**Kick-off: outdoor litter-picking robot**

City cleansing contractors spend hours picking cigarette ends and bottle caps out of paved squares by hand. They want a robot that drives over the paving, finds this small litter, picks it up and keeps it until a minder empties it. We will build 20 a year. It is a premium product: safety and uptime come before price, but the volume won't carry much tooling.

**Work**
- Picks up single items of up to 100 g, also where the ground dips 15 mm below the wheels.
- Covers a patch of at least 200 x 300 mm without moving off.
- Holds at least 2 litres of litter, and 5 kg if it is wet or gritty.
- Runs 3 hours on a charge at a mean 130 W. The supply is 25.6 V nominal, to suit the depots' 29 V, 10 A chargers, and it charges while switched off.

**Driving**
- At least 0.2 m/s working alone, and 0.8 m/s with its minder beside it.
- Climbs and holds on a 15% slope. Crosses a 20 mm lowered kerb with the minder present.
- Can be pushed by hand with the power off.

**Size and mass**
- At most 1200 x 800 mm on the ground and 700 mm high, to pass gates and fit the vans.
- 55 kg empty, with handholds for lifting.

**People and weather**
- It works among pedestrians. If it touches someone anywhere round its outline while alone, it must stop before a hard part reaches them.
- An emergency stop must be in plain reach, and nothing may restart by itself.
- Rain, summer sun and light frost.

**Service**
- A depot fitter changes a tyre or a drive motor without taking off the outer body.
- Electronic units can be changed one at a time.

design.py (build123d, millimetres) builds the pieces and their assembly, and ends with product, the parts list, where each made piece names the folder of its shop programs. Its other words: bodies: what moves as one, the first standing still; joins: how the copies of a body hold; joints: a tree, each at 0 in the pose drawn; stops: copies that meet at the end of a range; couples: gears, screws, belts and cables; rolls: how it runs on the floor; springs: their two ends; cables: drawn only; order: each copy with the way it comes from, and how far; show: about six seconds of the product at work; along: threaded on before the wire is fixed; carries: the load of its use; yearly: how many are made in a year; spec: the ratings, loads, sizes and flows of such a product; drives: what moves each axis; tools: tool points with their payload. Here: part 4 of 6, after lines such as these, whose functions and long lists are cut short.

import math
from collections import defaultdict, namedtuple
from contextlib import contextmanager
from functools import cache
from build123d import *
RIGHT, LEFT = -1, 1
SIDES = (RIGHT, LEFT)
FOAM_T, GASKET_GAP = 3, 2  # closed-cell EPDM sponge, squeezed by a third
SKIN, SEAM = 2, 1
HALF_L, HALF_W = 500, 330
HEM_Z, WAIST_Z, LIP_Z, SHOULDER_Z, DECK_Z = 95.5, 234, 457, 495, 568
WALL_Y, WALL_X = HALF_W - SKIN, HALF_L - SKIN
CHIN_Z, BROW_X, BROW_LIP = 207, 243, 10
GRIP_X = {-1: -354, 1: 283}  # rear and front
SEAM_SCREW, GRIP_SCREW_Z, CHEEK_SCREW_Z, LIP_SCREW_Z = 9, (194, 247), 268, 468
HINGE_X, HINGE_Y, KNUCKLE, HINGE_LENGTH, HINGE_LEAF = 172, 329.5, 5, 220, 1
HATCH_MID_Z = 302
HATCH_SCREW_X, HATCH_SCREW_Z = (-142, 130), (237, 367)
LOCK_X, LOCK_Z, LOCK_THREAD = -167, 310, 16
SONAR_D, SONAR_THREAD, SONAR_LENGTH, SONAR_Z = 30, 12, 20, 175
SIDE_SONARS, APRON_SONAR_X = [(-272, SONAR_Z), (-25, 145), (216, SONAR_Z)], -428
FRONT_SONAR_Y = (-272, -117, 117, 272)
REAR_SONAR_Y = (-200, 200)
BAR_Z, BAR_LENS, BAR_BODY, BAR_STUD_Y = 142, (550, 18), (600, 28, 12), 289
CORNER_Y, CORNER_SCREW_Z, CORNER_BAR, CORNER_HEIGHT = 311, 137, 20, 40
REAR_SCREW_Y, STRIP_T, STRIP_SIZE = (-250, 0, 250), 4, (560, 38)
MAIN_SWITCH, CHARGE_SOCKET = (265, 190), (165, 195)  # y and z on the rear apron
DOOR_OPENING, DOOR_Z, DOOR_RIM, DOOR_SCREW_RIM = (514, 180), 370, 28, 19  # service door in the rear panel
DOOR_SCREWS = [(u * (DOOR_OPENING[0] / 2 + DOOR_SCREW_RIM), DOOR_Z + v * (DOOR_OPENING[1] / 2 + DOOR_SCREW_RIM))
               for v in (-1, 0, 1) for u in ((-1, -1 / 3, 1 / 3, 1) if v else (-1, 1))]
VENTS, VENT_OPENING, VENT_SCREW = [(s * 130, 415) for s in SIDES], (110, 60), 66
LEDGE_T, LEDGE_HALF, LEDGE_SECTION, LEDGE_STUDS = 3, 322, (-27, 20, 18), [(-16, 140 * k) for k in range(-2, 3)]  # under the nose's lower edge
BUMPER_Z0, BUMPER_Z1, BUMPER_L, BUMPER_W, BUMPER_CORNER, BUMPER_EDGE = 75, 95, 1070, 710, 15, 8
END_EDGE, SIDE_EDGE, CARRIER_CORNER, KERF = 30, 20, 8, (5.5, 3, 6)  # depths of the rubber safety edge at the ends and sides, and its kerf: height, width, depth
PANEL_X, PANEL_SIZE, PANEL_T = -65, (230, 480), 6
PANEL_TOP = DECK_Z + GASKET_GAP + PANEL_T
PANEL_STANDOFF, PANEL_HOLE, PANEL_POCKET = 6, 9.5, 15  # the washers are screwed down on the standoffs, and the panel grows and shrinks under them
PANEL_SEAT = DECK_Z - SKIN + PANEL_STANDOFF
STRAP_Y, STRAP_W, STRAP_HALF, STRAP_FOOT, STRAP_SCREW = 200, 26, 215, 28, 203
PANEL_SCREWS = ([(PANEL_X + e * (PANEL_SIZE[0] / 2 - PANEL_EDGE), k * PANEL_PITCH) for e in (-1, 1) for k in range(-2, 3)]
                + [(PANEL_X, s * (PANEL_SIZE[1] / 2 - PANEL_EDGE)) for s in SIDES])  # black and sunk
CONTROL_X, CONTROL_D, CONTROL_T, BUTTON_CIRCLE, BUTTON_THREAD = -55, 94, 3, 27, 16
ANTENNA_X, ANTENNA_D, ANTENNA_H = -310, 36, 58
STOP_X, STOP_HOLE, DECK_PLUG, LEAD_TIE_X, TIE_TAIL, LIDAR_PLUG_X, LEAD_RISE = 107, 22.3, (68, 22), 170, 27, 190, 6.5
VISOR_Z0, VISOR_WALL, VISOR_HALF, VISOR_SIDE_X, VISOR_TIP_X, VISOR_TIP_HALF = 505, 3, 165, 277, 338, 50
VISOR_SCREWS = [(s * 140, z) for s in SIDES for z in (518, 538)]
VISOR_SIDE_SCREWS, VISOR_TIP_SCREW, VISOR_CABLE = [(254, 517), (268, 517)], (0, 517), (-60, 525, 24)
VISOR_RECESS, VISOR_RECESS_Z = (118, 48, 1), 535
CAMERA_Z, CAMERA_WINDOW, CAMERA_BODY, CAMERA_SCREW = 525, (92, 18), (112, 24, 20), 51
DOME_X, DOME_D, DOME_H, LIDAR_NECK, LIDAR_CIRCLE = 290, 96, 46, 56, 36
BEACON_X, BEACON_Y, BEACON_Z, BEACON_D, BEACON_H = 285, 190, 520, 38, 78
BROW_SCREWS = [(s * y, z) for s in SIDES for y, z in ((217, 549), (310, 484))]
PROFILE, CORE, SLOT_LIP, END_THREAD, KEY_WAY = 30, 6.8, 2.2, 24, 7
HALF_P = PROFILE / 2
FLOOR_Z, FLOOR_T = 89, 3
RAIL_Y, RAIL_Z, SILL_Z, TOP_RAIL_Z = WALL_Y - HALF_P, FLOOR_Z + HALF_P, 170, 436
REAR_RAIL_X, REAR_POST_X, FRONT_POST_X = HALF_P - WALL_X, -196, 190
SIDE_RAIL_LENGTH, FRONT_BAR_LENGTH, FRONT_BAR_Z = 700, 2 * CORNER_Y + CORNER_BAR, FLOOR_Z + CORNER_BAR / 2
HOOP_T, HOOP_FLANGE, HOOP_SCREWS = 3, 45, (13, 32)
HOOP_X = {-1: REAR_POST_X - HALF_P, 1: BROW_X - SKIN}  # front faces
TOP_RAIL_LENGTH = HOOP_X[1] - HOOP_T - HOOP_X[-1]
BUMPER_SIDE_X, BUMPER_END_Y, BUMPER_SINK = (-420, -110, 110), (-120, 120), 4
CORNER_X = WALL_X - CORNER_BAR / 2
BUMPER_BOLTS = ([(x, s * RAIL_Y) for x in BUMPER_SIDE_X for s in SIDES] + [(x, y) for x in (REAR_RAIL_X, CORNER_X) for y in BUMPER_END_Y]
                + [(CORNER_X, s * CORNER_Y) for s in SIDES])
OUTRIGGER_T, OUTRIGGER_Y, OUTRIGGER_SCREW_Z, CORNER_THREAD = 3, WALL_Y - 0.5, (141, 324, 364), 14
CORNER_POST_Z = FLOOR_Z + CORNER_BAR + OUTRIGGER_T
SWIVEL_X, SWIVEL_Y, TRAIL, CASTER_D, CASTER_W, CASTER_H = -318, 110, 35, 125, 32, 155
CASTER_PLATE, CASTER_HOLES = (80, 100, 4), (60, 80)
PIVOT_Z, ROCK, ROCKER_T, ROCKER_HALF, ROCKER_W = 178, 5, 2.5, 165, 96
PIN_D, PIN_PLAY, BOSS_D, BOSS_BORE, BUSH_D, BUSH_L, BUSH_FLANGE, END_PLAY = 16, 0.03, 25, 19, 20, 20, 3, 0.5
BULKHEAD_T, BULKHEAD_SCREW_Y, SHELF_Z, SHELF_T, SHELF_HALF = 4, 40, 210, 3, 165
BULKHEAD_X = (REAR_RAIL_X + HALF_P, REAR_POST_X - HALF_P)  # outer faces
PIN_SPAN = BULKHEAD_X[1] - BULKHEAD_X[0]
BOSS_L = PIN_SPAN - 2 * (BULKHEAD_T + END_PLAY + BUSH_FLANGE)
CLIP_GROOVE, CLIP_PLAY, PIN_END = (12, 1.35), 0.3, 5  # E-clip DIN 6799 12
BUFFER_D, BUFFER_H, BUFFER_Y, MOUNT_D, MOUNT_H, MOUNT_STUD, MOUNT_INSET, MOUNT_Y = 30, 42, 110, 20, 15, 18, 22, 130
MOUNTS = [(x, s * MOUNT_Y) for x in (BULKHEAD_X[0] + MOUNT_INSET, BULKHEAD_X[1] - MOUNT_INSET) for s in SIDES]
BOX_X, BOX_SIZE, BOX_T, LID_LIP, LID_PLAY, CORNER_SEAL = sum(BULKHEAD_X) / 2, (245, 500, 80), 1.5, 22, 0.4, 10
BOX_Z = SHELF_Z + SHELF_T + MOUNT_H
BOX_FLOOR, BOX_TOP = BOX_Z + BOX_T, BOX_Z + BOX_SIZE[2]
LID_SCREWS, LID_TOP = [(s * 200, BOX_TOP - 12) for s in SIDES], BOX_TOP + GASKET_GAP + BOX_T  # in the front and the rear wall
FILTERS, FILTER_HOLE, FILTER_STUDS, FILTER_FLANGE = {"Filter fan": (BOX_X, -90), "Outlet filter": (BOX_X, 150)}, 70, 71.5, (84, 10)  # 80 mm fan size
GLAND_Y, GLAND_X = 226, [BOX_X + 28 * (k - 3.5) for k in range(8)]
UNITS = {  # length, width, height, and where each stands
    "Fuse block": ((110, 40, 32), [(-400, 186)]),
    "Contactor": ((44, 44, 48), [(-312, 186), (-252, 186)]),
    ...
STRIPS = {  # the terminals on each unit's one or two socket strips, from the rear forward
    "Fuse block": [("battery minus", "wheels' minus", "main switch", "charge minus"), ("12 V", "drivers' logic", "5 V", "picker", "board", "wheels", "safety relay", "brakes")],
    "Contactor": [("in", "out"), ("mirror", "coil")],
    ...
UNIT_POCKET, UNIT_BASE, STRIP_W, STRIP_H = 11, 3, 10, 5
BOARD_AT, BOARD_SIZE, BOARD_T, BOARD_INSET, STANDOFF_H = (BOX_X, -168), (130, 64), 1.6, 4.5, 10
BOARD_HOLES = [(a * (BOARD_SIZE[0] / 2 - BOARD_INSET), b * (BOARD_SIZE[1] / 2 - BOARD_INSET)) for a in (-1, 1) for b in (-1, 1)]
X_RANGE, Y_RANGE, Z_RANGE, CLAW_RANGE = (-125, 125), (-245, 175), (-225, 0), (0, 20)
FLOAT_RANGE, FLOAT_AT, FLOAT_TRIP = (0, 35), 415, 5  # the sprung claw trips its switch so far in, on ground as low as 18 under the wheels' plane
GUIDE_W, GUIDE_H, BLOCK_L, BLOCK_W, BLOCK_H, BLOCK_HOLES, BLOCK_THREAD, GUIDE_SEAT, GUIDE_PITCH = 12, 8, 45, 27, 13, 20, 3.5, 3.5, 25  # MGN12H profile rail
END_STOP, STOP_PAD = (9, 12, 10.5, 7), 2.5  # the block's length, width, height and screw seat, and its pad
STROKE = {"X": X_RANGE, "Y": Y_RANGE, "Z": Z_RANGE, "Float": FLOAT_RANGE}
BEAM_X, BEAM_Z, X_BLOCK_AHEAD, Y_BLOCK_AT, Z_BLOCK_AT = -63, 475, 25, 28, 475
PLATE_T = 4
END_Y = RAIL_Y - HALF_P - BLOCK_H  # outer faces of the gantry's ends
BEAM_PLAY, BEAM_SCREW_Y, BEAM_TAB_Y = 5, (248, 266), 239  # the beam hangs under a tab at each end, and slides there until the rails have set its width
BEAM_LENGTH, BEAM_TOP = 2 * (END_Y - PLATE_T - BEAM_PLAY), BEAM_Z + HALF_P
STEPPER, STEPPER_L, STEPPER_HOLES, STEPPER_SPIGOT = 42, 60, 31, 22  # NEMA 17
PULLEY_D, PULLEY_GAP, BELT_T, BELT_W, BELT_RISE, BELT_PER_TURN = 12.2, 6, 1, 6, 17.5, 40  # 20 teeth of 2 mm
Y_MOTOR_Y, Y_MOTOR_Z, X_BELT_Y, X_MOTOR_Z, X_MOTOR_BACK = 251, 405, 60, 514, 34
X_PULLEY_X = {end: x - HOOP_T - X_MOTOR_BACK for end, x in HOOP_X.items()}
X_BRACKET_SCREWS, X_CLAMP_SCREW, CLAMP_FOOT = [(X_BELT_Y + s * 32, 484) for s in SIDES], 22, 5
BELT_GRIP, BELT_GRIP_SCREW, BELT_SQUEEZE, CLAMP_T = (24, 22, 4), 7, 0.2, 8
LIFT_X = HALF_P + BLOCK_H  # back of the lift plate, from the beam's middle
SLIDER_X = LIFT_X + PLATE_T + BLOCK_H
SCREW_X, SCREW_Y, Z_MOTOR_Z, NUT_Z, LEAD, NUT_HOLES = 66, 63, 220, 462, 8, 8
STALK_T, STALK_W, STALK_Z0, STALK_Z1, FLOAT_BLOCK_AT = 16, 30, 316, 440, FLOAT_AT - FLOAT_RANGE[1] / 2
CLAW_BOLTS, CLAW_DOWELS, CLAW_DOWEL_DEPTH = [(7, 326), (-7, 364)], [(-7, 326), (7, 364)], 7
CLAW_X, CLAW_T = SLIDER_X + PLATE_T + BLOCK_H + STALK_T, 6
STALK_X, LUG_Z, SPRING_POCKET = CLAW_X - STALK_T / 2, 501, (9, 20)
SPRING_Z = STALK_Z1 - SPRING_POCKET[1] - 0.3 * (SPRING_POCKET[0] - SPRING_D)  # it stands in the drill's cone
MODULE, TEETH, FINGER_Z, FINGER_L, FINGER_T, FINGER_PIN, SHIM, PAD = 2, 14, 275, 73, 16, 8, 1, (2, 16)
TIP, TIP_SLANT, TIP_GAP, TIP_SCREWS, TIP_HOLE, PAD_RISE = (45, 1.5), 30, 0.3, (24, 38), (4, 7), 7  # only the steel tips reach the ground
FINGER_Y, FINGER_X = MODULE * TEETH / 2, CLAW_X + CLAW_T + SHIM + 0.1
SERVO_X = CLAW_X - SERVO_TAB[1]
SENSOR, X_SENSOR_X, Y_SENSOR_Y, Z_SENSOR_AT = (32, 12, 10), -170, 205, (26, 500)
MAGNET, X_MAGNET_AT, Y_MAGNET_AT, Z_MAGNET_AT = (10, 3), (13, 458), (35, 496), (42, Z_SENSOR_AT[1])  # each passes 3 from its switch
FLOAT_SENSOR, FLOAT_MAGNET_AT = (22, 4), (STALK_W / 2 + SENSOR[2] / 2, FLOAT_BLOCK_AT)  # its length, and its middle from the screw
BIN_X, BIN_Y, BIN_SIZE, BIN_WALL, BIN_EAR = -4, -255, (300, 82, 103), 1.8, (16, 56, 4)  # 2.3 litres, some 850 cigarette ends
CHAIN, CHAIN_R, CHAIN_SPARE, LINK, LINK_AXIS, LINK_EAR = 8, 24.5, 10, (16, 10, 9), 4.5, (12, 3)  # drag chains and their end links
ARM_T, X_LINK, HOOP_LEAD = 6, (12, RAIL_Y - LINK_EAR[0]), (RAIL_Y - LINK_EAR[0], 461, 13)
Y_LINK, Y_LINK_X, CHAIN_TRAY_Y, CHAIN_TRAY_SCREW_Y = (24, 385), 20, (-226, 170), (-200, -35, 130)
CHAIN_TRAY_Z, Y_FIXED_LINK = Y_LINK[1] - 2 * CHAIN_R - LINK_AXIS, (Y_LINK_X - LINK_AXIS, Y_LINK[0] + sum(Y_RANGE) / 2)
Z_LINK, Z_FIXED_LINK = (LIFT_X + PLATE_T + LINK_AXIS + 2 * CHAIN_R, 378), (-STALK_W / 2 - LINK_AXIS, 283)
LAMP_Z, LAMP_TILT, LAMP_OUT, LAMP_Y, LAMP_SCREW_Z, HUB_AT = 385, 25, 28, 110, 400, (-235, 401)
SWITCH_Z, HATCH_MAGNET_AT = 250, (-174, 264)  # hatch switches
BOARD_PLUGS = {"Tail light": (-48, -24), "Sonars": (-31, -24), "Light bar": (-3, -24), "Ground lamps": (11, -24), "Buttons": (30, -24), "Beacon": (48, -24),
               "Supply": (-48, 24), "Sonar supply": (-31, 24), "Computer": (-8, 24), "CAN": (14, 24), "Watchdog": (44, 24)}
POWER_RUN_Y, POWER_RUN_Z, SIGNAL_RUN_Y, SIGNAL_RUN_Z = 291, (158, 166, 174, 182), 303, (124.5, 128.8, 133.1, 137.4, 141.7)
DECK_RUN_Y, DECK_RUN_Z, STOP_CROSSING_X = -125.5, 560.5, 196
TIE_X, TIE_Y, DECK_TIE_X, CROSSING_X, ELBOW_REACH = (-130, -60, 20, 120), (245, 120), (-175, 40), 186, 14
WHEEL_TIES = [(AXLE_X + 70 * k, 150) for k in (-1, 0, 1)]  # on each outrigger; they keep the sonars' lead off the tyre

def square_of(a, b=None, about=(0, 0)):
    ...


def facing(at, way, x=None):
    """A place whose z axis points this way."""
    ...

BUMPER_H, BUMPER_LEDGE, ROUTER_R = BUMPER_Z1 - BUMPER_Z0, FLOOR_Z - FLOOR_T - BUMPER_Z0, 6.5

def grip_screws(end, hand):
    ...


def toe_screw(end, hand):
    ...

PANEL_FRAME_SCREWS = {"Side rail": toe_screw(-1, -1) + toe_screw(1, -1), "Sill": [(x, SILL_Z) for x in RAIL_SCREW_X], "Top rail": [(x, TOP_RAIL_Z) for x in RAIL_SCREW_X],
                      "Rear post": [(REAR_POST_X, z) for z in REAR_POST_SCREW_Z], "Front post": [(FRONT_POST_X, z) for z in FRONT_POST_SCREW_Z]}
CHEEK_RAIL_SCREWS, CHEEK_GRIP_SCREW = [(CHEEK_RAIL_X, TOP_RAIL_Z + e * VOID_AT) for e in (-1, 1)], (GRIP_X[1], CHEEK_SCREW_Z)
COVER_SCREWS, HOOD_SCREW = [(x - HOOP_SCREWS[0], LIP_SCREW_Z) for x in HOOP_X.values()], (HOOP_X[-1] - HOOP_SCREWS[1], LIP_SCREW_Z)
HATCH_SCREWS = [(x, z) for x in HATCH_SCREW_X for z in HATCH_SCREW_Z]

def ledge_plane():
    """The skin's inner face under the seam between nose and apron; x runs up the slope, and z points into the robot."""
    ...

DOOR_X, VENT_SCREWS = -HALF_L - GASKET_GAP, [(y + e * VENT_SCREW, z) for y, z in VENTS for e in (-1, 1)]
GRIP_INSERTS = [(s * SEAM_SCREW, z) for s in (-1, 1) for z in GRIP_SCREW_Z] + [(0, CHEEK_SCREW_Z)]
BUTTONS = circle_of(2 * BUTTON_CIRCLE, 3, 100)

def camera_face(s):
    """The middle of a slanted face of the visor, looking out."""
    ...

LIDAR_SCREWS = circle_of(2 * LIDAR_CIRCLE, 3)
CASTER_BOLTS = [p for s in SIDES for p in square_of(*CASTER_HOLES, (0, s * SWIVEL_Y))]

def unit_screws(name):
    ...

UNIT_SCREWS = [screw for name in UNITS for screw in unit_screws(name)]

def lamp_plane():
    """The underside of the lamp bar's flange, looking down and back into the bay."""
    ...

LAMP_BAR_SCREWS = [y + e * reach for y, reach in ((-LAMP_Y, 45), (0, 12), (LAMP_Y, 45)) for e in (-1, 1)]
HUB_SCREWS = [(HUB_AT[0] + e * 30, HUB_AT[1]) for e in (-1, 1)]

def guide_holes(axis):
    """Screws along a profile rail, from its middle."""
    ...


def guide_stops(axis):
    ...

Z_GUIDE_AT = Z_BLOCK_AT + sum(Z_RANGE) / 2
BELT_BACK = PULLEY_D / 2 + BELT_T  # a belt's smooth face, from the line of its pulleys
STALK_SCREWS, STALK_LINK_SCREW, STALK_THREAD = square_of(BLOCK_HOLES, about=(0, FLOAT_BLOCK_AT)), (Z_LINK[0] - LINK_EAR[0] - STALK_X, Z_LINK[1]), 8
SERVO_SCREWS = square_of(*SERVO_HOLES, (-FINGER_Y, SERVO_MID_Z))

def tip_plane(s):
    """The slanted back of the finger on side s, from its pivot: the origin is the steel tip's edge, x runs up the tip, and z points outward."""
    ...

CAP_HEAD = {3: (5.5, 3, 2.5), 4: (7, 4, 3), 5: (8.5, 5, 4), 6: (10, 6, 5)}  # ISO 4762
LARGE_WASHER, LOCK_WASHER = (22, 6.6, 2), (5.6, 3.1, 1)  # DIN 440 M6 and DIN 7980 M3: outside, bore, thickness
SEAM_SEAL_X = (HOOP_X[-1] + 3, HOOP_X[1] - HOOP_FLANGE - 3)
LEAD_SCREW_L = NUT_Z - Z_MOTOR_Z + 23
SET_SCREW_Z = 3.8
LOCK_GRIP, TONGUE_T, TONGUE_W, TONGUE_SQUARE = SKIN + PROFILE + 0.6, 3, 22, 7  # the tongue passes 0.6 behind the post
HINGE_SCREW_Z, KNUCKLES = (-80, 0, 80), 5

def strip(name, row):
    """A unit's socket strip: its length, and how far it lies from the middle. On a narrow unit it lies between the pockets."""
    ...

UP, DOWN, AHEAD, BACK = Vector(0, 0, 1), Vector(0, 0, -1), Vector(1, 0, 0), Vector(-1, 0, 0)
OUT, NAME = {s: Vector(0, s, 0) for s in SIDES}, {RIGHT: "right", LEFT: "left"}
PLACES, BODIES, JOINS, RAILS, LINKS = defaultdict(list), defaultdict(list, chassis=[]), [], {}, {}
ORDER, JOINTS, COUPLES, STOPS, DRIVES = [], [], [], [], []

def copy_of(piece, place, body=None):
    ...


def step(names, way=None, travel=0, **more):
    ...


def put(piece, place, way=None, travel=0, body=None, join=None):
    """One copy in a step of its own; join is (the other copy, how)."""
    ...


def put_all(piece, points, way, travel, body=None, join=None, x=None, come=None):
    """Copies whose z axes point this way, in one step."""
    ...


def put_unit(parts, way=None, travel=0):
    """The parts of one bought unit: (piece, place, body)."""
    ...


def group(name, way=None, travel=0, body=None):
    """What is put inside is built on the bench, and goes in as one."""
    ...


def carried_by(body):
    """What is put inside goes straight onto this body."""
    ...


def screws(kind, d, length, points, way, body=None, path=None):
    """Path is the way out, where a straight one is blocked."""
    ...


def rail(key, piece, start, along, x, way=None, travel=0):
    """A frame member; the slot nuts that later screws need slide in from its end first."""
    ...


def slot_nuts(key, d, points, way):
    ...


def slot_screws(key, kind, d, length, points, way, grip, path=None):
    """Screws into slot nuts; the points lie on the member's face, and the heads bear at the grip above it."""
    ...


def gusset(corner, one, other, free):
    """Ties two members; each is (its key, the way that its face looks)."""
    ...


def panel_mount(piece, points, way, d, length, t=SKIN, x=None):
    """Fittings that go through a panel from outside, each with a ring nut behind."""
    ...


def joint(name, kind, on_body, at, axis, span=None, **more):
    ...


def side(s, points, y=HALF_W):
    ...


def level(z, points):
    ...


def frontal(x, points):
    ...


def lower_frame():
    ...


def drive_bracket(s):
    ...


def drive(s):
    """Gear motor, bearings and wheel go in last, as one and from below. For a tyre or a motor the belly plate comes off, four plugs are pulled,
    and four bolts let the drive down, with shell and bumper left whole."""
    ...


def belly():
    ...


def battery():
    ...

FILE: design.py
def rocker():
    wheels, pin_x = [], BULKHEAD_X[0]
    with group("rear axle", UP, 130):
        with group("rocker", body="rocker"):
            channel = put("Rocker", Pos(SWIVEL_X, 0, CASTER_H))
            start = pin_x + BULKHEAD_T + END_PLAY
            boss = put("Rocker boss", facing((start + BUSH_FLANGE, 0, PIVOT_Z), AHEAD), BACK, 200, join=(channel, "weld"))  # MIG fillets outside both cheeks
            for x, way in ((start, AHEAD), (start + BOSS_L + 2 * BUSH_FLANGE, BACK)):
                put("Rocker bush", facing((x, 0, PIVOT_Z), way), -way, BUSH_L + 1, join=(boss, "press"))
            for s in SIDES:
                top, swivel, wheel = Pos(SWIVEL_X, s * SWIVEL_Y, CASTER_H), f"{NAME[s]} swivel", f"{NAME[s]} caster"
                hub = Vector(SWIVEL_X + TRAIL, s * SWIVEL_Y, CASTER_D / 2)
                *_, tyre = put_unit([("Caster plate", top), ("Caster fork", top, swivel), ("Caster wheel", facing(hub, OUT[LEFT]), wheel)], DOWN, 10)
                joint(swivel, "hinge", "rocker", top.position + DOWN * 15, UP)
                joint(wheel, "hinge", swivel, hub, OUT[LEFT])
                wheels.append([wheel, tyre])
            bolts = [(SWIVEL_X + x, y) for x, y in CASTER_BOLTS]
            screws("Button", 8, 20, level(CASTER_H - CASTER_PLATE[2], bolts), DOWN)
            put_all("Lock nut M8", level(CASTER_H + ROCKER_T, bolts), UP, 15, x=OUT[LEFT])
        put("Rocker pin", facing((pin_x, 0, PIVOT_Z), AHEAD), BACK, PIN_SPAN + 10)
        for x, way in zip(BULKHEAD_X, (AHEAD, BACK)):
            put("Bulkhead", facing((x, 0, 0), UP, way), -way, 40)
            put("E-clip", facing(Vector(x, 0, PIVOT_Z) - way * CLIP_PLAY, -way, DOWN), UP, 20, join=("Rocker pin-1", "snap"))
    for key, x, way in zip(("rear rail", "middle rail"), BULKHEAD_X, (AHEAD, BACK)):
        slot_screws(key, "Button", 6, 12, [(x, s * BULKHEAD_SCREW_Y, RAIL_Z) for s in SIDES], way, BULKHEAD_T, [way * 50, DOWN * 120])
    with group("shelf", UP, 60):
        put("Shelf", Pos(0, 0, SHELF_Z))
        buffers = put_all("Rubber buffer", [(SWIVEL_X, s * BUFFER_Y, SHELF_Z) for s in SIDES], UP, 5, come=DOWN)
        screws("Button", 6, 10, [(SWIVEL_X, s * BUFFER_Y, SHELF_Z + SHELF_T) for s in SIDES], UP)
    put_all("Rubber mount", level(SHELF_Z + SHELF_T, MOUNTS), UP, MOUNT_STUD + 1)
    for s in SIDES:
        nuts = [copy_of("Lock nut M6", facing((x, y, SHELF_Z - BULKHEAD_T), DOWN)) for x, y in MOUNTS if y * s > 0]
        step(nuts, path=[list(DOWN * 15), list(OUT[s] * 70), list(UP * 80)])
    JOINTS.insert(0, {"name": "rocker", "type": "hinge", "on": "chassis", "moves": "rocker", "at": [SWIVEL_X, 0, PIVOT_Z], "axis": list(AHEAD), "range": [-ROCK, ROCK]})
    STOPS.extend({"joint": "rocker", "at": s * ROCK, "between": [channel, buffer]} for s, buffer in zip(SIDES, buffers))
    return wheels


def electronics():
    with group("electronics", UP, 60):
        box = put("Electronics box", Pos())
        posts = [(BOARD_AT[0] + u, BOARD_AT[1] + v) for u, v in BOARD_HOLES]
        put_all("Standoff M3x10", level(BOX_Z, posts), UP, STANDOFF_H + 1, join=(box, "press"), come=DOWN)
        for e in (-1, 1):
            put_all("Clinch nut", frontal(BOX_X + e * (BOX_SIZE[0] / 2 - BOX_T), LID_SCREWS), BACK * e, 3, join=(box, "press"))
        put_all("Clinch nut", level(BOX_Z, UNIT_SCREWS), DOWN, 3, join=(box, "press"))
        beads = [copy_of("Corner seal", Pos(x, y, BOX_FLOOR) * Rot(0, 0, 90 * k)) for k, (x, y) in enumerate(square_of(*BOX_SIZE[:2], (BOX_X, 0)))]
        JOINS.extend([bead, box, "glue"] for bead in step(beads, in_place="poured"))
        # Each gland has a rubber insert with a hole for each of its leads; all are drawn with one open bore
        panel_mount("Gland M16", [(x, s * GLAND_Y, BOX_Z) for x in GLAND_X for s in SIDES], DOWN, 16, 8, BOX_T, AHEAD)
    screws("Button", 6, 8, level(BOX_FLOOR, MOUNTS), UP)
    # Every unit is screwed in from above, so each is changed through the service door with the box left on its mounts
    for name, (_, places) in UNITS.items():
        put_all(name, level(BOX_FLOOR, places), UP, BOX_SIZE[2], x=AHEAD)
        screws("Button", 4, 8, level(BOX_FLOOR + UNIT_BASE, unit_screws(name)), UP, path=[UP * BOX_SIZE[2]])
    put("Controller board", Pos(*BOARD_AT, BOX_Z + STANDOFF_H), UP, BOX_SIZE[2])
    screws("Button", 3, 8, level(BOX_Z + STANDOFF_H + BOARD_T, posts), UP)
    with group("lid", UP, 30):
        lid = put("Box lid", Pos())
        put("Lid gasket", Pos(BOX_X, 0, BOX_TOP + GASKET_GAP - FOAM_T), DOWN, 30, join=(lid, "glue"))
        for piece, centre in FILTERS.items():
            studs = square_of(FILTER_STUDS, about=centre)
            put_all("Stud M4x20", level(LID_TOP - BOX_T, studs), UP, 21, join=(lid, "press"), come=DOWN)
            put(piece, Pos(*centre, LID_TOP), UP, 20)
            put_all("Lock nut M4", level(LID_TOP + FILTER_FLANGE[1], studs), UP, 10)
    for e in (-1, 1):
        screws("Button", 4, 6, frontal(BOX_X + e * (BOX_SIZE[0] / 2 + LID_PLAY + BOX_T), LID_SCREWS), AHEAD * e)


def end_screws(points, way):
    """Screws in a member's tapped end, whose heads slide into the slot of the next; a key draws them up through a hole in that one."""
    screws("Button", 8, 20, [Vector(p) + way * SLOT_LIP for p in points], way)


def upper_frame():
    for s in SIDES:
        y, name = s * RAIL_Y, NAME[s]
        with group(f"{name} posts", BACK, SIDE_RAIL_LENGTH + 10):
            with group(f"{name} sill with screws"):
                sill = rail(f"{name} sill", "Sill", (REAR_POST_X + HALF_P, y, SILL_Z), AHEAD, UP)
                end_screws([(REAR_POST_X + HALF_P, y, SILL_Z)], BACK)
                end_screws([(FRONT_POST_X - HALF_P, y, SILL_Z)], AHEAD)
            for key, x in (("rear", REAR_POST_X), ("front", FRONT_POST_X)):
                rail(f"{name} {key} post", "Post", (x, y, RAIL_Z + HALF_P), UP, AHEAD, UP, 70)
            end_screws([(x, y, RAIL_Z + HALF_P) for x in (REAR_POST_X, FRONT_POST_X)], DOWN)
            end_screws([(FRONT_POST_X, y, TOP_RAIL_Z - HALF_P)], UP)
        rail(f"{name} top rail", "Top rail", (HOOP_X[-1], y, TOP_RAIL_Z), AHEAD, UP, BACK, TOP_RAIL_LENGTH + 10)
        gusset(Vector(REAR_POST_X + HALF_P, y, TOP_RAIL_Z - HALF_P), (f"{name} rear post", AHEAD), (f"{name} top rail", DOWN), OUT[s])
        put("Hatch switch", facing((REAR_POST_X + HALF_P, y, SWITCH_Z), AHEAD, UP), OUT[s], 30)
        slot_screws(f"{name} rear post", "Button", 4, 16, [(REAR_POST_X + HALF_P, y, SWITCH_Z)], AHEAD, SENSOR[2])
        arm = put(f"{name.capitalize()} outrigger", Pos(), OUT[s], 40)
        slot_screws(f"{name} front post", "Button", 6, 10, [(FRONT_POST_X + HALF_P, y, z) for z in OUTRIGGER_SCREW_Z], AHEAD, OUTRIGGER_T)
        put_all("Loom tie", side(s, WHEEL_TIES, OUTRIGGER_Y - OUTRIGGER_T), -OUT[s], 10, join=(arm, "glue"), x=AHEAD)
    for s, under, crossing in ((RIGHT, "Side rail-1", CROSSING_X), (LEFT, "Side rail-2", STOP_CROSSING_X)):
        put_all("Signal tie", [(x, s * SIGNAL_RUN_Y, RAIL_Z + HALF_P) for x in TIE_X], UP, 40, join=(under, "glue"), x=AHEAD, come=OUT[s])
        put_all("Signal tie", [(crossing, s * y, RAIL_Z + HALF_P) for y in TIE_Y], UP, 40, join=("Cross rail-3", "glue"), x=OUT[LEFT])
    put_all("Power tie", [(x, RAIL_Y - HALF_P, SILL_Z) for x in TIE_X], OUT[RIGHT], 10, join=(sill, "glue"), x=AHEAD)


def guide(axis, middle, along, way, carriage_at, body, key=None):
    """A profile rail with its carriage and two padded stops, on a frame member or on a tapped plate."""
    middle = Vector(middle)
    _, carriage = put_unit([(f"{axis} rail", facing(middle, way, along)), (f"{axis} carriage", facing(middle + along * carriage_at, way, along), body)], way, 20)
    ends = [middle + along * u for u in guide_stops(axis)]
    stops = [put_unit([(piece, facing(at, way, along * inward)) for piece in ("End stop", "End stop block")], way, 15) for at, inward in zip(ends, (1, -1))]
    JOINS.extend([*stop, "glue"] for stop in stops)
    covered, rail_screw = [u for u in guide_holes(axis) if abs(u - carriage_at) < (BLOCK_L + CAP_HEAD[3][0]) / 2], 10 if key else 8
    for points, grip, length in (([middle + along * u for u in guide_holes(axis) if u not in covered], GUIDE_SEAT, rail_screw), (ends, END_STOP[3], 12 if key else 10)):
        slot_screws(key, "Cap", 3, length, points, way, grip, [way * 25, UP * 60]) if key else screws("Cap", 3, length, [p + way * grip for p in points], way)
    for u in covered:  # the carriage is pushed aside for this screw
        if key:
            slot_nuts(key, 3, [middle + along * u], way)
        step([copy_of(f"Cap screw M3x{rail_screw}", facing(middle + along * u + way * GUIDE_SEAT, way))], way, rail_screw + 1, aside={carriage: list(along * (-2 * carriage_at))})
    STOPS.extend({"joint": body, "at": at, "between": [carriage, pad]} for at, (pad, _) in zip(STROKE[axis], stops))


def carriage_screws(kind, points, way, body, length=8):
    """The washers keep the screws off the floor of the carriage's short threads."""
    put_all("Lock washer", points, way, 5, body)
    screws(kind, 3, length, [p + way * LOCK_WASHER[2] for p in points], way, body)


def chain_end(name, at, way, ear, length, body=None, key=None):
    """An end link on a face that looks this way, with its screw; LINKS keeps the middle of its bore."""
    at = Vector(at)
    put("Chain end", facing(at, way, ear.cross(way)), way, 5, body)
    screw = at + ear * LINK_EAR[0]
    slot_screws(key, "Button", 4, length, [screw], way, LINK_EAR[1]) if key else screws("Button", 4, length, [screw + way * LINK_EAR[1]], way, body)
    LINKS[name] = at + way * LINK_AXIS
    return screw


def magnet(piece, at, way):
    put_all("Magnet", [at], way, 5, join=(piece, "glue"))


def belt_drive(name, slide, on_body, motor_at, idler_at, plug_way):
    """A stepper under its seat with its pulley above, and the idler at the far end."""
    motor_at, idler_at, motor, idler = Vector(motor_at), Vector(idler_at), f"{name} motor", f"{name} idler"
    seat = facing(motor_at, UP, plug_way.cross(UP))
    case, shaft = put_unit([("Stepper", seat), ("Stepper shaft", seat, motor)], DOWN, 26)
    screws("Cap", 3, 8, [motor_at + (u, v, PLATE_T) for u, v in square_of(STEPPER_HOLES)], UP)
    pulley = put("Pulley", seat * Pos(0, 0, PULLEY_GAP), UP, 19, motor)
    across_shaft = plug_way.cross(UP)
    put_all("Set screw M3x4", [motor_at + across_shaft * 6 + UP * (PULLEY_GAP + SET_SCREW_Z)], across_shaft, 7, motor)
    joint(motor, "hinge", on_body, motor_at, UP)
    joint(idler, "hinge", on_body, idler_at + UP * BELT_RISE, UP)
    DRIVES.append({"joint": slide, "by": [case, shaft], "rated": 40, "peak": 55, "speed": 300})
    return pulley


def belt_idler(name, at):
    at = Vector(at)
    _, wheel = put_unit([("Idler stud", Pos(at + UP * PLATE_T)), ("Idler wheel", Pos(at + UP * BELT_RISE), f"{name} idler")], UP, 13)
    put_all("Lock nut M5", [at], DOWN, 9)
    return wheel


def belt(name, slide, piece, middle, along, pulley, wheel, clamp):
    # The belt is cut from the roll and both its ends lie in the clamp; it is drawn as a smooth closed loop
    loop, = step([copy_of(piece, facing(Vector(middle) + UP * BELT_RISE, UP, along))], in_place="wound")
    COUPLES.append({"follows": f"{name} motor", "drive": slide, "between": [pulley, clamp], "belt": loop, "ratio": 360 / BELT_PER_TURN})
    COUPLES.append({"follows": f"{name} idler", "drive": f"{name} motor", "between": [wheel, pulley], "belt": loop})


def belt_grip(slide, back, along, inward, free, reach, length):
    """Two screws draw a toothed plate into the belt, whose back lies on the clamp."""
    step([copy_of("Belt grip", facing(back, inward, along), slide)], path=[list(inward * 3), list(free * 30)])
    screws("Button", 3, length, [Vector(back) - inward * reach + UP * (e * BELT_GRIP_SCREW) for e in (-1, 1)], -inward, slide)


GRASP = Vector(BEAM_X + FINGER_X + FINGER_T / 2, 0, FINGER_Z - FINGER_L + PAD_RISE + PAD[1] / 2)  # between the pads


def claw():
    x, servo_x = BEAM_X + CLAW_X, BEAM_X + SERVO_X
    with group("claw", AHEAD, 40):
        put("Claw body", Pos(x, 0, 0))
        seat = Pos(servo_x, -FINGER_Y, FINGER_Z)
        case, horn = put_unit([("Servo", seat), ("Servo horn", seat, "claw")], BACK, 20)
        screws("Button", 3, 8, frontal(servo_x, SERVO_SCREWS), BACK)
        put_all("Shim washer", [(x + CLAW_T, FINGER_Y, FINGER_Z)], AHEAD, 5)
        fingers = []
        for s, piece, body in ((RIGHT, "Driven finger", "claw"), (LEFT, "Idle finger", "second finger")):
            with group(f"{NAME[s]} finger", AHEAD, FINGER_T + 4, body):
                pivot = Pos(BEAM_X + FINGER_X, s * FINGER_Y, FINGER_Z)
                fingers.append(put(piece, pivot))
                put("Finger pad", facing(GRASP + OUT[s] * PAD[0], -OUT[s], AHEAD), -OUT[s], 5, join=(fingers[-1], "glue"))
                back = Plane(pivot * tip_plane(s).location)
                seats = [back.from_local_coords((run, 0)) for run in TIP_SCREWS]
                put_all("Insert M3", seats, back.z_dir, 5, join=(fingers[-1], "press"))
                put("Finger tip", back.location, back.z_dir, 5)
                screws("Button", 3, 6, [seat + back.z_dir * TIP[1] for seat in seats], back.z_dir)
        screws("Button", 3, 16, [(BEAM_X + FINGER_X + FINGER_T, -FINGER_Y, FINGER_Z)], AHEAD, "claw")
        put_all("Shoulder screw", [(x + CLAW_T + SHIM, FINGER_Y, FINGER_Z)], AHEAD, FINGER_T + 13)
    screws("Button", 5, 16, frontal(x + CLAW_T, CLAW_BOLTS), AHEAD)
    joint("claw", "hinge", "float", (BEAM_X + FINGER_X, -FINGER_Y, FINGER_Z), BACK, CLAW_RANGE)
    joint("second finger", "hinge", "float", (BEAM_X + FINGER_X + FINGER_T / 2, FINGER_Y, FINGER_Z), BACK)
    COUPLES.append({"follows": "second finger", "drive": "claw", "ratio": -1, "between": fingers[::-1]})
    DRIVES.append({"joint": "claw", "by": [case, horn], "rated": 1.3, "peak": 1.8, "speed": 120})


def lift():
    beam, face, screw = Pos(BEAM_X, 0, 0), BEAM_X + LIFT_X + PLATE_T, Vector(BEAM_X + SCREW_X, SCREW_Y, Z_MOTOR_Z)
    with group("lift", AHEAD, 40, "cross"):
        plate = put("Lift plate", beam)
        put_all("Loom tie", [(BEAM_X + LIFT_X, SCREW_Y, Z_MOTOR_Z + 25)], BACK, 10, join=(plate, "glue"), x=UP)
        chain_end("lift fixed", (face, *Z_FIXED_LINK), AHEAD, OUT[RIGHT], 8)
        guide("Z", (face, 0, Z_GUIDE_AT), UP, AHEAD, Z_BLOCK_AT - Z_GUIDE_AT, "lift")
        magnet(plate, (BEAM_X + LIFT_X, *Y_MAGNET_AT), BACK)
        case, spindle = put_unit([("Lift stepper", facing(screw, UP, OUT[LEFT])), ("Lead screw", Pos(screw), "lift motor")], DOWN, LEAD_SCREW_L + 5)
        screws("Cap", 3, 8, [screw + (u, v, PLATE_T) for u, v in square_of(STEPPER_HOLES)], UP)
        nut = put("Lead nut", Pos(screw.X, screw.Y, NUT_Z), UP, 30, "lift")
    carriage_screws("Button", frontal(face, square_of(BLOCK_HOLES, about=(Y_BLOCK_AT, BEAM_Z))), AHEAD, "cross")
    joint("lift", "slide", "cross", (face, 0, Z_BLOCK_AT), UP, Z_RANGE)
    joint("lift motor", "hinge", "cross", screw, UP)
    COUPLES.append({"follows": "lift motor", "drive": "lift", "ratio": -360 / LEAD, "between": [spindle, nut], "unit": True})
    DRIVES.append({"joint": "lift", "by": [case, spindle], "rated": 30, "peak": 90, "speed": 150, "brake": True})


def slider_and_stalk():
    face = BEAM_X + LIFT_X + PLATE_T
    with group("slider", UP, 160, "lift"):
        slider = put("Slider", Pos(BEAM_X, 0, 0))
        magnet(slider, (BEAM_X + SLIDER_X + MAGNET[1], *Z_MAGNET_AT), BACK)
        magnet(slider, (BEAM_X + SLIDER_X + PLATE_T, *FLOAT_MAGNET_AT), AHEAD)
    joint("float", "slide", "lift", (BEAM_X + SLIDER_X + PLATE_T, 0, FLOAT_BLOCK_AT), UP, FLOAT_RANGE)
    carriage_screws("Cap", frontal(BEAM_X + SLIDER_X + PLATE_T, square_of(BLOCK_HOLES, about=(0, Z_BLOCK_AT))), AHEAD, "lift")
    screws("Cap", 3, 8, [(BEAM_X + SCREW_X, SCREW_Y + s * NUT_HOLES, NUT_Z + PLATE_T) for s in SIDES], UP, "lift")
    with carried_by("lift"):
        guide("Float", (BEAM_X + SLIDER_X + PLATE_T, 0, FLOAT_AT), UP, AHEAD, FLOAT_BLOCK_AT - FLOAT_AT, "float")
    put("Home switch", facing((face, *Z_SENSOR_AT), AHEAD, OUT[LEFT]), UP, 30, "cross")
    screws("Button", 4, 14, [(face + SENSOR[2], *Z_SENSOR_AT)], AHEAD, "cross")
    with group("stalk", AHEAD, 60, "float"):
        stalk = put("Stalk", Pos(BEAM_X + STALK_X, 0, 0))
        put_all("Dowel", frontal(BEAM_X + CLAW_X - CLAW_DOWEL_DEPTH, CLAW_DOWELS), AHEAD, CLAW_DOWEL_DEPTH + 1, join=(stalk, "press"))
        chain_end("lift moving", (BEAM_X + Z_LINK[0], -STALK_W / 2, Z_LINK[1]), OUT[RIGHT], BACK, 10)
        seat = Vector(BEAM_X + STALK_X, STALK_W / 2, FLOAT_MAGNET_AT[1])
        put("Float switch", facing(seat, OUT[LEFT], BACK), OUT[LEFT], 5)
        screws("Button", 4, 16, [seat + OUT[LEFT] * SENSOR[2]], OUT[LEFT])
        claw()
        put("Float spring", Pos(BEAM_X + STALK_X, 0, SPRING_Z), UP, SPRING_POCKET[1] + 2)
    carriage_screws("Cap", frontal(BEAM_X + CLAW_X, STALK_SCREWS), AHEAD, "float", 20)
    screws("Hex", 5, 40, [(BEAM_X + STALK_X, 0, LUG_Z + PLATE_T)], UP, "lift")  # threaded to its head; it guides the spring

def picker():
    beam, top, block_x = Pos(BEAM_X, 0, 0), BEAM_TOP, BEAM_X + X_BLOCK_AHEAD
    joint("travel", "slide", "chassis", (block_x, END_Y, TOP_RAIL_Z), AHEAD, X_RANGE)
    joint("cross", "slide", "travel", (BEAM_X + HALF_P, Y_BLOCK_AT, BEAM_Z), OUT[LEFT], Y_RANGE)
    for s in SIDES:
        guide("X", (block_x, s * (RAIL_Y - HALF_P), TOP_RAIL_Z), AHEAD, -OUT[s], 0, "travel", f"{NAME[s]} top rail")
    put("Home switch", facing((X_SENSOR_X, RAIL_Y, TOP_RAIL_Z + HALF_P), UP, OUT[RIGHT]), UP, 15)
    slot_screws("left top rail", "Button", 4, 16, [(X_SENSOR_X, RAIL_Y, TOP_RAIL_Z + HALF_P)], UP, SENSOR[2])
    chain_end("travel fixed", (BEAM_X + X_LINK[0], X_LINK[1], TOP_RAIL_Z + HALF_P), UP, OUT[LEFT], 10, key="left top rail")
    with group("gantry", UP, 350, "travel"):
        rail("beam", "Gantry beam", (BEAM_X, -BEAM_LENGTH / 2, BEAM_Z), OUT[LEFT], AHEAD)
        guide("Y", (BEAM_X + HALF_P, Y_BLOCK_AT + sum(Y_RANGE) / 2, BEAM_Z), OUT[LEFT], AHEAD, -sum(Y_RANGE) / 2, "cross", "beam")
        with group("motor end", OUT[LEFT], 60):
            magnet(put("Motor end", beam), (BEAM_X + X_MAGNET_AT[0], END_Y, X_MAGNET_AT[1]), OUT[LEFT])
            pulley = belt_drive("cross", "cross", "travel", (BEAM_X, Y_MOTOR_Y, Y_MOTOR_Z), (BEAM_X, -Y_MOTOR_Y, Y_MOTOR_Z), OUT[RIGHT])
        with group("idler end", OUT[RIGHT], 60):
            put("Idler end", beam)
            wheel = belt_idler("cross", (BEAM_X, -Y_MOTOR_Y, Y_MOTOR_Z))
        put("Chain arm", Pos(BEAM_X, 0, top + PLATE_T), UP, 10)
        # The idler end's screws are drawn up last, once the gantry has been run from end to end on its rails
        for s, length, grip in ((LEFT, 16, PLATE_T + ARM_T), (RIGHT, 10, PLATE_T)):
            slot_screws("beam", "Button", 6, length, [(BEAM_X, s * y, top) for y in BEAM_SCREW_Y], UP, grip)
        chain_end("travel moving", (BEAM_X + X_LINK[0], X_LINK[1], top + PLATE_T + ARM_T), UP, OUT[RIGHT], 8)
        put("Home switch", facing((BEAM_X, Y_SENSOR_Y, top), UP, AHEAD), UP, 15)
        slot_screws("beam", "Button", 4, 16, [(BEAM_X, Y_SENSOR_Y, top)], UP, SENSOR[2])
        travel_clamp = put("Travel clamp", Pos(BEAM_X, X_BELT_Y, top), UP, 10)
        slot_screws("beam", "Button", 4, 12, [(BEAM_X, X_BELT_Y + s * X_CLAMP_SCREW, top) for s in SIDES], UP, CLAMP_FOOT)
        lift()
        clamp = put("Cross clamp", beam, BACK, 60, "cross")
        belt("cross", "cross", "Cross belt", (BEAM_X, 0, Y_MOTOR_Z), OUT[LEFT], pulley, wheel, clamp)
        belt_grip("cross", (BEAM_X + BELT_BACK, Y_BLOCK_AT, Y_MOTOR_Z + BELT_RISE), OUT[LEFT], BACK, DOWN, LIFT_X + PLATE_T - BELT_BACK, 30)
        slider_and_stalk()
        chain_end("cross moving", (BEAM_X + Y_LINK_X, *Y_LINK), BACK, UP, 16, "cross")
        with group("chain tray", BACK, 60):
            tray = put("Chain tray", beam)
            screw = chain_end("cross fixed", (BEAM_X + Y_FIXED_LINK[0], Y_FIXED_LINK[1], CHAIN_TRAY_Z), UP, BACK, 12)
            put_all("Lock nut M4", [screw + DOWN * BOX_T], DOWN, 9)
            put_all("Loom tie", [(BEAM_X + 5, 110, CHAIN_TRAY_Z)], UP, 10, join=(tray, "glue"), x=OUT[LEFT])
        slot_screws("beam", "Button", 4, 10, [(BEAM_X - HALF_P, y, BEAM_Z) for y in CHAIN_TRAY_SCREW_Y], BACK, BOX_T)
    for s in SIDES:
        carriage_screws("Cap", side(s, square_of(BLOCK_HOLES, about=(block_x, TOP_RAIL_Z)), END_Y - PLATE_T), -OUT[s], "travel")
    for end, way, bracket in ((-1, BACK, "Motor bracket"), (1, AHEAD, "Idler bracket")):
        back = HOOP_X[end] - HOOP_T
        with group(bracket.lower(), way, 100):
            hoop = put("Hoop", Pos(HOOP_X[end], 0, 0))
            for s in SIDES:
                lips = [(HOOP_X[end] - x, LIP_SCREW_Z) for x in HOOP_SCREWS[:2 if end < 0 else 1]]
                put_all("Clinch nut", side(s, lips, WALL_Y - HOOP_T), -OUT[s], 3, join=(hoop, "press"))
            if end > 0:
                put_all("Clinch nut", frontal(back, BROW_SCREWS), BACK, 3, join=(hoop, "press"))
            put_all("Stud M5x16", frontal(HOOP_X[end], X_BRACKET_SCREWS), BACK, 17, join=(hoop, "press"), come=AHEAD)
            put(bracket, Pos(back, 0, 0), BACK, 15)
            put_all("Lock nut M5", frontal(back - PLATE_T, X_BRACKET_SCREWS), BACK, 10)
            if end < 0:
                put("Hoop grommet", facing((HOOP_X[end], *HOOP_LEAD[:2]), BACK), AHEAD, 10)
                pulley = belt_drive("travel", "travel", "chassis", *[(X_PULLEY_X[e], X_BELT_Y, X_MOTOR_Z) for e in (-1, 1)], BACK)
            else:
                wheel = belt_idler("travel", (X_PULLEY_X[1], X_BELT_Y, X_MOTOR_Z))
        screws("Button", 8, 20, [(back if end < 0 else HOOP_X[end], s * RAIL_Y, TOP_RAIL_Z) for s in SIDES], way)
    belt("travel", "travel", "Travel belt", (sum(X_PULLEY_X.values()) / 2, X_BELT_Y, X_MOTOR_Z), AHEAD, pulley, wheel, travel_clamp)
    belt_grip("travel", (BEAM_X, X_BELT_Y - BELT_BACK, X_MOTOR_Z + BELT_RISE), AHEAD, OUT[LEFT], UP, CLAMP_T, 12)


def lamps():
    x, flange = FRONT_POST_X + HALF_P, lamp_plane()
    with group("lamp bar", AHEAD, 80):
        put("Lamp bar", Pos())
        for piece, y in (("Ground lamp", -LAMP_Y), ("Ground camera", 0), ("Ground lamp", LAMP_Y)):
            put(piece, flange.location * Pos(y, 0, 0), flange.z_dir, 10)
        screws("Button", 4, 8, [flange.from_local_coords((y, 0, -SKIN)) for y in LAMP_BAR_SCREWS], -flange.z_dir)
        put("Sensor hub", facing((x, *HUB_AT), BACK, OUT[RIGHT]), BACK, 10)
        screws("Button", 4, 8, frontal(x + SKIN, HUB_SCREWS), AHEAD)
    for s in SIDES:
        slot_screws(f"{NAME[s]} front post", "Button", 4, 10, [(x, s * RAIL_Y, LAMP_SCREW_Z)], AHEAD, SKIN)


def bumper():
    with group("bumper", DOWN, 100):
        carrier = put("Bumper", Pos(0, 0, BUMPER_Z0))
        edge, = step([copy_of("Safety edge", Pos(0, 0, BUMPER_Z0))], in_place="wound")
        JOINS.append([edge, carrier, "press"])
    put_all("Corner post", [(CORNER_X, s * CORNER_Y, CORNER_POST_Z) for s in SIDES], UP, 20, x=AHEAD)
    seat = BUMPER_Z0 + BUMPER_SINK
    put_all("Bumper sleeve", level(seat, BUMPER_BOLTS), UP, BUMPER_LEDGE + 1, come=DOWN)
    put_all("Large washer", level(seat, BUMPER_BOLTS), DOWN, BUMPER_SINK + 1)
    grip = FLOOR_Z - seat + LARGE_WASHER[2]
    for key, points in (("rear rail", [(REAR_RAIL_X, y) for y in BUMPER_END_Y]), *[(f"{NAME[s]} side rail", [(x, s * RAIL_Y) for x in BUMPER_SIDE_X]) for s in SIDES]):
        slot_screws(key, "Button", 6, 20, level(FLOOR_Z, points), DOWN, grip)
    screws("Button", 6, 25, [(CORNER_X, y, FLOOR_Z - grip) for y in BUMPER_END_Y], DOWN)
    screws("Button", 6, 45, [(CORNER_X, s * CORNER_Y, FLOOR_Z - grip) for s in SIDES], DOWN)


def flank(s):
    """A side panel with its grips and sensors, and its hatch."""
    out, name, hatch, lock = OUT[s], NAME[s], f"{NAME[s]} hatch", f"{NAME[s]} lock"
    flat = Pos(0, s * (HALF_W - SKIN / 2) - SKIN / 2, 0)
    with group(f"{name} side", out, 60):
        panel = put("Side panel", flat)
        put("Seam seal", facing((sum(SEAM_SEAL_X) / 2, s * WALL_Y, LIP_Z + SEAM / 2), out, AHEAD), -out, 5, join=(panel, "glue"))
        panel_mount("Sonar", side(s, SIDE_SONARS[:2]), out, 12, SONAR_LENGTH, x=AHEAD)
        panel_mount("Sonar", side(s, SIDE_SONARS[2:]), out, 12, SONAR_LENGTH, x=UP)
        for end in (-1, 1):
            with group(f"{name} {'front' if end > 0 else 'rear'} grip", -out, 10):
                grip = put("Grip", facing((GRIP_X[end], s * WALL_Y, 0), out, AHEAD * -s))
                put_all("Insert M4", side(s, [(GRIP_X[end] + u, z) for u, z in GRIP_INSERTS[:5 if end > 0 else 4]], WALL_Y), out, 7, join=(grip, "press"))
            screws("Button", 4, 8, side(s, grip_screws(end, -1)), out)
    for key, points in PANEL_FRAME_SCREWS.items():
        slot_screws(f"{name} {key.lower()}", "Button", 4, 10, side(s, points, WALL_Y), out, SKIN)
    pin = facing((HINGE_X, s * HINGE_Y, HATCH_MID_Z), UP * -s, AHEAD)
    with group(hatch, out, 40, hatch):
        magnet(put("Hatch", flat), *side(s, [HATCH_MAGNET_AT], WALL_Y), -out)
        put_unit([("Hinge post leaf", pin, "chassis"), ("Hinge hatch leaf", pin)], -out, 10)
        put("Hatch stiffener", facing((HATCH_SCREW_X[0], s * WALL_Y, HATCH_MID_Z), -out, AHEAD), -out, 10)
        screws("Button", 4, 10, side(s, HATCH_SCREWS), out)
        for x, t in zip(HATCH_SCREW_X, (SKIN, HINGE_LEAF)):
            put_all("Lock nut M4", side(s, [(x, z) for z in HATCH_SCREW_Z], WALL_Y - t), -out, 9)
        seat = facing((LOCK_X, s * HALF_W, LOCK_Z), out, AHEAD)
        barrel, plug = put_unit([("Lock barrel", seat), ("Lock plug", seat, lock)], out, 40)
        put_all("Ring nut M16", [(LOCK_X, s * WALL_Y, LOCK_Z)], -out, 35, x=UP)
    slot_screws(f"{name} front post", "Button", 4, 8, [(FRONT_POST_X - HALF_P, s * RAIL_Y, HATCH_MID_Z + z) for z in HINGE_SCREW_Z], BACK, HINGE_LEAF,
                [BACK * 30, -out * 150, DOWN * 400])
    put("Lock tongue", seat * Pos(0, 0, -LOCK_GRIP - TONGUE_T), -out, 10, lock)
    back = Vector(LOCK_X, s * (HALF_W - LOCK_GRIP - TONGUE_T), LOCK_Z)
    put_all("Tongue washer", [back], -out, 5, lock)
    screws("Button", 4, 8, [back - out * SHIM], -out, lock)
    joint(hatch, "hinge", "chassis", pin.position, UP * -s, (0, 160), after={lock: 90}, holds_by="hand")
    joint(lock, "hinge", hatch, seat.position, OUT[LEFT], (0, 90), holds_by=[barrel, plug])


def apron(end, piece, bar, sonar_y):
    way = AHEAD * end
    with group(piece.lower(), way, 320):
        sheet = put(piece, Pos())
        put_all("Stud M4x20", [(end * HALF_L, s * BAR_STUD_Y, BAR_Z) for s in SIDES], -way, 21, join=(sheet, "press"), come=way)
        put(bar, facing((end * WALL_X, 0, BAR_Z), way, OUT[LEFT]), -way, 25)
        put_all("Lock nut M4", [(end * (WALL_X - BAR_BODY[2]), s * BAR_STUD_Y, BAR_Z) for s in SIDES], -way, 8)
        panel_mount("Sonar", [(end * HALF_L, y, SONAR_Z) for y in sonar_y], way, 12, SONAR_LENGTH)
        if end < 0:
            for s in SIDES:
                panel_mount("Sonar", side(s, [(APRON_SONAR_X, SONAR_Z)]), OUT[s], 12, SONAR_LENGTH)
            put("Seam strip", facing((-WALL_X, 0, WAIST_Z + SEAM / 2), AHEAD, OUT[LEFT]), AHEAD, 10)
            screws("Button", 4, 6, [(-HALF_L, y, WAIST_Z - SEAM_SCREW) for y in REAR_SCREW_Y], BACK)
            panel_mount("Main switch", frontal(-HALF_L, [MAIN_SWITCH]), BACK, 32, 45, x=OUT[LEFT])
            panel_mount("Charge socket", frontal(-HALF_L, [CHARGE_SOCKET]), BACK, 22, 28)
        else:
            ledge = ledge_plane()
            studs = lambda depth: [ledge.from_local_coords((*stud, depth)) for stud in LEDGE_STUDS]
            put_all("Stud M4x12", studs(-SKIN), ledge.z_dir, 13, join=(sheet, "press"), come=-ledge.z_dir)
            put("Nose ledge", ledge.location, ledge.z_dir, 12)
            put_all("Lock nut M4", studs(LEDGE_T), ledge.z_dir, 8)
    for s in SIDES:
        screws("Button", 4, 8, side(s, grip_screws(end, 1)), OUT[s])
        slot_screws(f"{NAME[s]} side rail", "Button", 4, 10, side(s, toe_screw(end, 1), WALL_Y), OUT[s], SKIN)
    if end < 0:
        slot_screws("rear rail", "Button", 4, 10, [(-WALL_X, y, RAIL_Z) for y in REAR_SCREW_Y], BACK, SKIN)
    else:
        screws("Button", 4, 10, [(HALF_L, s * CORNER_Y, CORNER_SCREW_Z) for s in SIDES], AHEAD)


def covers():
    under = DECK_Z - SKIN
    put("Nose", Pos(), AHEAD + UP, 300)
    for s in SIDES:
        put_all("Tapping screw", side(s, CHEEK_RAIL_SCREWS), OUT[s], 8)
        screws("Button", 4, 8, side(s, [CHEEK_GRIP_SCREW]), OUT[s])
    with group("hood", UP, 340):
        hood = put("Rear hood", Pos())
        panel = put("Rear panel", Pos(), BACK, 80, join=(hood, "weld"))  # TIG corner seams, dressed
        put_all("Standoff M4x4", frontal(-WALL_X, DOOR_SCREWS), BACK, 5, join=(panel, "press"), come=AHEAD)
        put_all("Clinch nut", [(PANEL_X - STRAP_SCREW, s * STRAP_Y, under) for s in SIDES], DOWN, 3, join=(hood, "press"))
        panel_mount("Antenna", [(ANTENNA_X, 0, DECK_Z)], UP, 12, 12)
    screws("Button", 4, 6, [(-HALF_L, y, WAIST_Z + SEAM + SEAM_SCREW) for y in REAR_SCREW_Y], BACK)
    with group("service door", BACK, 20):
        door = put("Service door", Pos(DOOR_X, 0, 0))
        put("Door gasket", facing((DOOR_X, 0, DOOR_Z), AHEAD, OUT[LEFT]), AHEAD, 5, join=(door, "glue"))
        put_all("Vent", frontal(DOOR_X - SKIN, VENTS), BACK, 5, x=OUT[RIGHT])
        screws("Button", 4, 12, frontal(DOOR_X - SKIN - 3, VENT_SCREWS), BACK)
        put_all("Lock nut M4", frontal(DOOR_X, VENT_SCREWS), AHEAD, 9)
    screws("Button", 4, 8, frontal(DOOR_X - SKIN, DOOR_SCREWS), BACK)
    with group("deck", UP, 120):
        cover = put("Top cover", Pos())
        put_all("Clinch nut", [(PANEL_X + STRAP_SCREW, s * STRAP_Y, under) for s in SIDES], DOWN, 3, join=(cover, "press"))
        put_all("Standoff M4x6", level(under, PANEL_SCREWS), UP, PANEL_STANDOFF + 1, join=(cover, "press"), come=DOWN)
        put_unit([("Stop collar", Pos(STOP_X, 0, DECK_Z)), ("Stop mushroom", Pos(STOP_X, 0, DECK_Z))], UP, 41)
        put_all("Ring nut M22", [(STOP_X, 0, under)], DOWN, 40)
        panel_mount("Deck plug", [(*DECK_PLUG, DECK_Z)], UP, 12, 12, x=AHEAD)
        put_all("Deck tie", [(LEAD_TIE_X, 0, DECK_Z)], UP, 10, join=(cover, "glue"), x=AHEAD)
        put_all("Roof tie", [(x, DECK_RUN_Y, under) for x in DECK_TIE_X], DOWN, 10, join=(cover, "glue"), x=AHEAD)
    for s in SIDES:
        screws("Button", 4, 8, side(s, COVER_SCREWS + [HOOD_SCREW]), OUT[s])
    put("Deck gasket", Pos(PANEL_X, 0, DECK_Z), UP, 10)
    with group("deck panel", UP, 40):
        put("Deck panel", Pos(PANEL_X, 0, PANEL_TOP - PANEL_T))
        put("Control plate", Pos(CONTROL_X, 0, PANEL_TOP), UP, 10)
        for piece, places in (("Deck button", BUTTONS[:2]), ("Service key", BUTTONS[2:])):
            panel_mount(piece, [(CONTROL_X + x, y, PANEL_TOP + CONTROL_T) for x, y in places], UP, 16, 26, PANEL_T + CONTROL_T)
    put_all("Panel washer", level(PANEL_SEAT, PANEL_SCREWS), UP, PANEL_T)
    put_all("Panel screw", level(PANEL_SEAT + SHIM, PANEL_SCREWS), UP, 12)
    put_all("Deck strap", [(PANEL_X, s * STRAP_Y, DECK_Z) for s in SIDES], UP, 15, x=AHEAD)
    screws("Button", 4, 8, [(PANEL_X + e * STRAP_SCREW, s * STRAP_Y, DECK_Z + SKIN) for e in (-1, 1) for s in SIDES], UP)


def brow():
    with group("brow", AHEAD, 150):
        with group("visor"):
            visor = put("Visor", Pos())
            put_all("Insert M4", frontal(BROW_X, VISOR_SCREWS), BACK, 7, join=(visor, "press"))
            put("Lidar", Pos(DOME_X, 0, DECK_Z), UP, 30)
            screws("Button", 4, 8, [(DOME_X + x, y, DECK_Z - VISOR_WALL) for x, y in LIDAR_SCREWS], DOWN)
            for s in SIDES:
                face = camera_face(s)
                name = copy_of("Stereo camera", face.location)
                step([name], path=[list(face.z_dir * -3.5), list(DOWN * 40)])
                screws("Button", 3, 8, [face.from_local_coords((e * CAMERA_SCREW, 0, -VISOR_RECESS[2])) for e in (-1, 1)], face.z_dir)
            with group("visor floor", DOWN, 25):
                plate = put("Visor floor", Pos())
                for s in SIDES:
                    put_all("Clinch nut", side(s, VISOR_SIDE_SCREWS, VISOR_HALF - VISOR_WALL - SKIN), -OUT[s], 3, join=(plate, "press"))
                put_all("Clinch nut", frontal(VISOR_TIP_X - VISOR_WALL - SKIN, [VISOR_TIP_SCREW]), BACK, 3, join=(plate, "press"))
            screws("Button", 4, 8, frontal(VISOR_TIP_X, [VISOR_TIP_SCREW]), AHEAD)
            for s in SIDES:
                screws("Button", 4, 8, side(s, VISOR_SIDE_SCREWS, VISOR_HALF), OUT[s])
        put("Brow", Pos(), BACK, 40)
        screws("Button", 4, 8, frontal(HOOP_X[1], VISOR_SCREWS), BACK)
        put("Grommet", facing((HOOP_X[1], *VISOR_CABLE[:2]), AHEAD), BACK, 10)
        panel_mount("Beacon", [(BROW_X, BEACON_Y, BEACON_Z)], AHEAD, 12, 12, x=UP)
    screws("Button", 4, 8, frontal(BROW_X, BROW_SCREWS), AHEAD)


lower_frame()
for hand in SIDES:
    drive_bracket(hand)
battery()
CASTERS = rocker()
electronics()
upper_frame()
put("Bin", Pos(BIN_X, BIN_Y, FLOOR_Z), UP, 120, join=("Floor-1", "rests"))
picker()
lamps()
bumper()
for hand in SIDES:
    flank(hand)
apron(1, "Front apron", "Light bar", FRONT_SONAR_Y)
apron(-1, "Rear apron", "Tail light", REAR_SONAR_Y)
covers()
brow()
WHEELS = [drive(s) for s in SIDES] + CASTERS
belly()


# ------------------------------------------------------------------ harness: power runs along the left sill, the stop leads under it, and signals under the right one
CABLES = []
RED_WIRE, BLACK_WIRE, MOTOR_LEAD, SIGNAL_LEAD, STOP_LEAD = "#c0281e rubber", "black rubber", "#e07b20 rubber", "#55595e rubber", "#e8c520 rubber"
BEND, PAIR, TRIO = 3.1, 2.45, 3.3  # a bend's radius in diameters; how far from a gland's middle two leads lie, and the outer ones of three
DRIP_Y, DRIP_Z, SONAR_Y, SONAR_X, SONAR_LOW = 272, 182, HALF_W - 16, HALF_L - 16, 146.5
Guided = namedtuple("Guided", "at radius")  # a corner whose radius a drag chain sets
POST_Y, EDGE_LEAD_Z = RAIL_Y - HALF_P - 3.5, BUMPER_Z0 + KERF[0] + 1.6


def cable(d, finish, *way):
    """Straight runs with a bend at each corner; a body's name among the corners carries those that follow it."""
    corners, body = [], "chassis"
    for item in way:
        if isinstance(item, str):
            body = item
        else:
            at, radius = item if isinstance(item, Guided) else (item, BEND * d)
            corners.append((body, Vector(at), radius))
    runs = [(b[1] - a[1]).normalized() for a, b in zip(corners, corners[1:])]
    points = [(*corners[0][:2], runs[0])]
    for (body, at, radius), before, after in zip(corners[1:], runs, runs[1:]):
        reach = radius * math.tan(math.radians(before.get_angle(after) / 2))
        points += [(body, at - before * reach, before), (body, at + after * reach, after)]
    points.append((*corners[-1][:2], runs[-1]))
    points = [p for p, q in zip(points, points[1:] + [None]) if not q or (q[1] - p[1]).length > 0.5]
    CABLES.append({"d": d, "finish": finish, "through": [[body, [round(v, 2) for v in at], [round(v, 4) for v in run]] for body, at, run in points]})


def port(unit, terminal, k=0):
    """A terminal on a unit's socket strips; k counts the units of one kind."""
    (_, _, height), places = UNITS[unit]
    row, names = next((row, names) for row, names in enumerate(STRIPS[unit]) if terminal in names)
    span, v = strip(unit, row)
    return Vector(places[k][0] + span * ((names.index(terminal) + 0.5) / len(names) - 0.5), places[k][1] + v, BOX_FLOOR + height)


def relay(terminal):
    return port("Safety relay", terminal)


def fuses(terminal):
    return port("Fuse block", terminal)


def contactor(k, terminal):
    return port("Contactor", terminal, k)


def driver(s, terminal):
    return port("Motor driver", terminal, (LEFT, RIGHT).index(s))


def plug(name):
    return Vector(*BOARD_AT, BOX_Z + STANDOFF_H + BOARD_T) + BOARD_PLUGS[name]
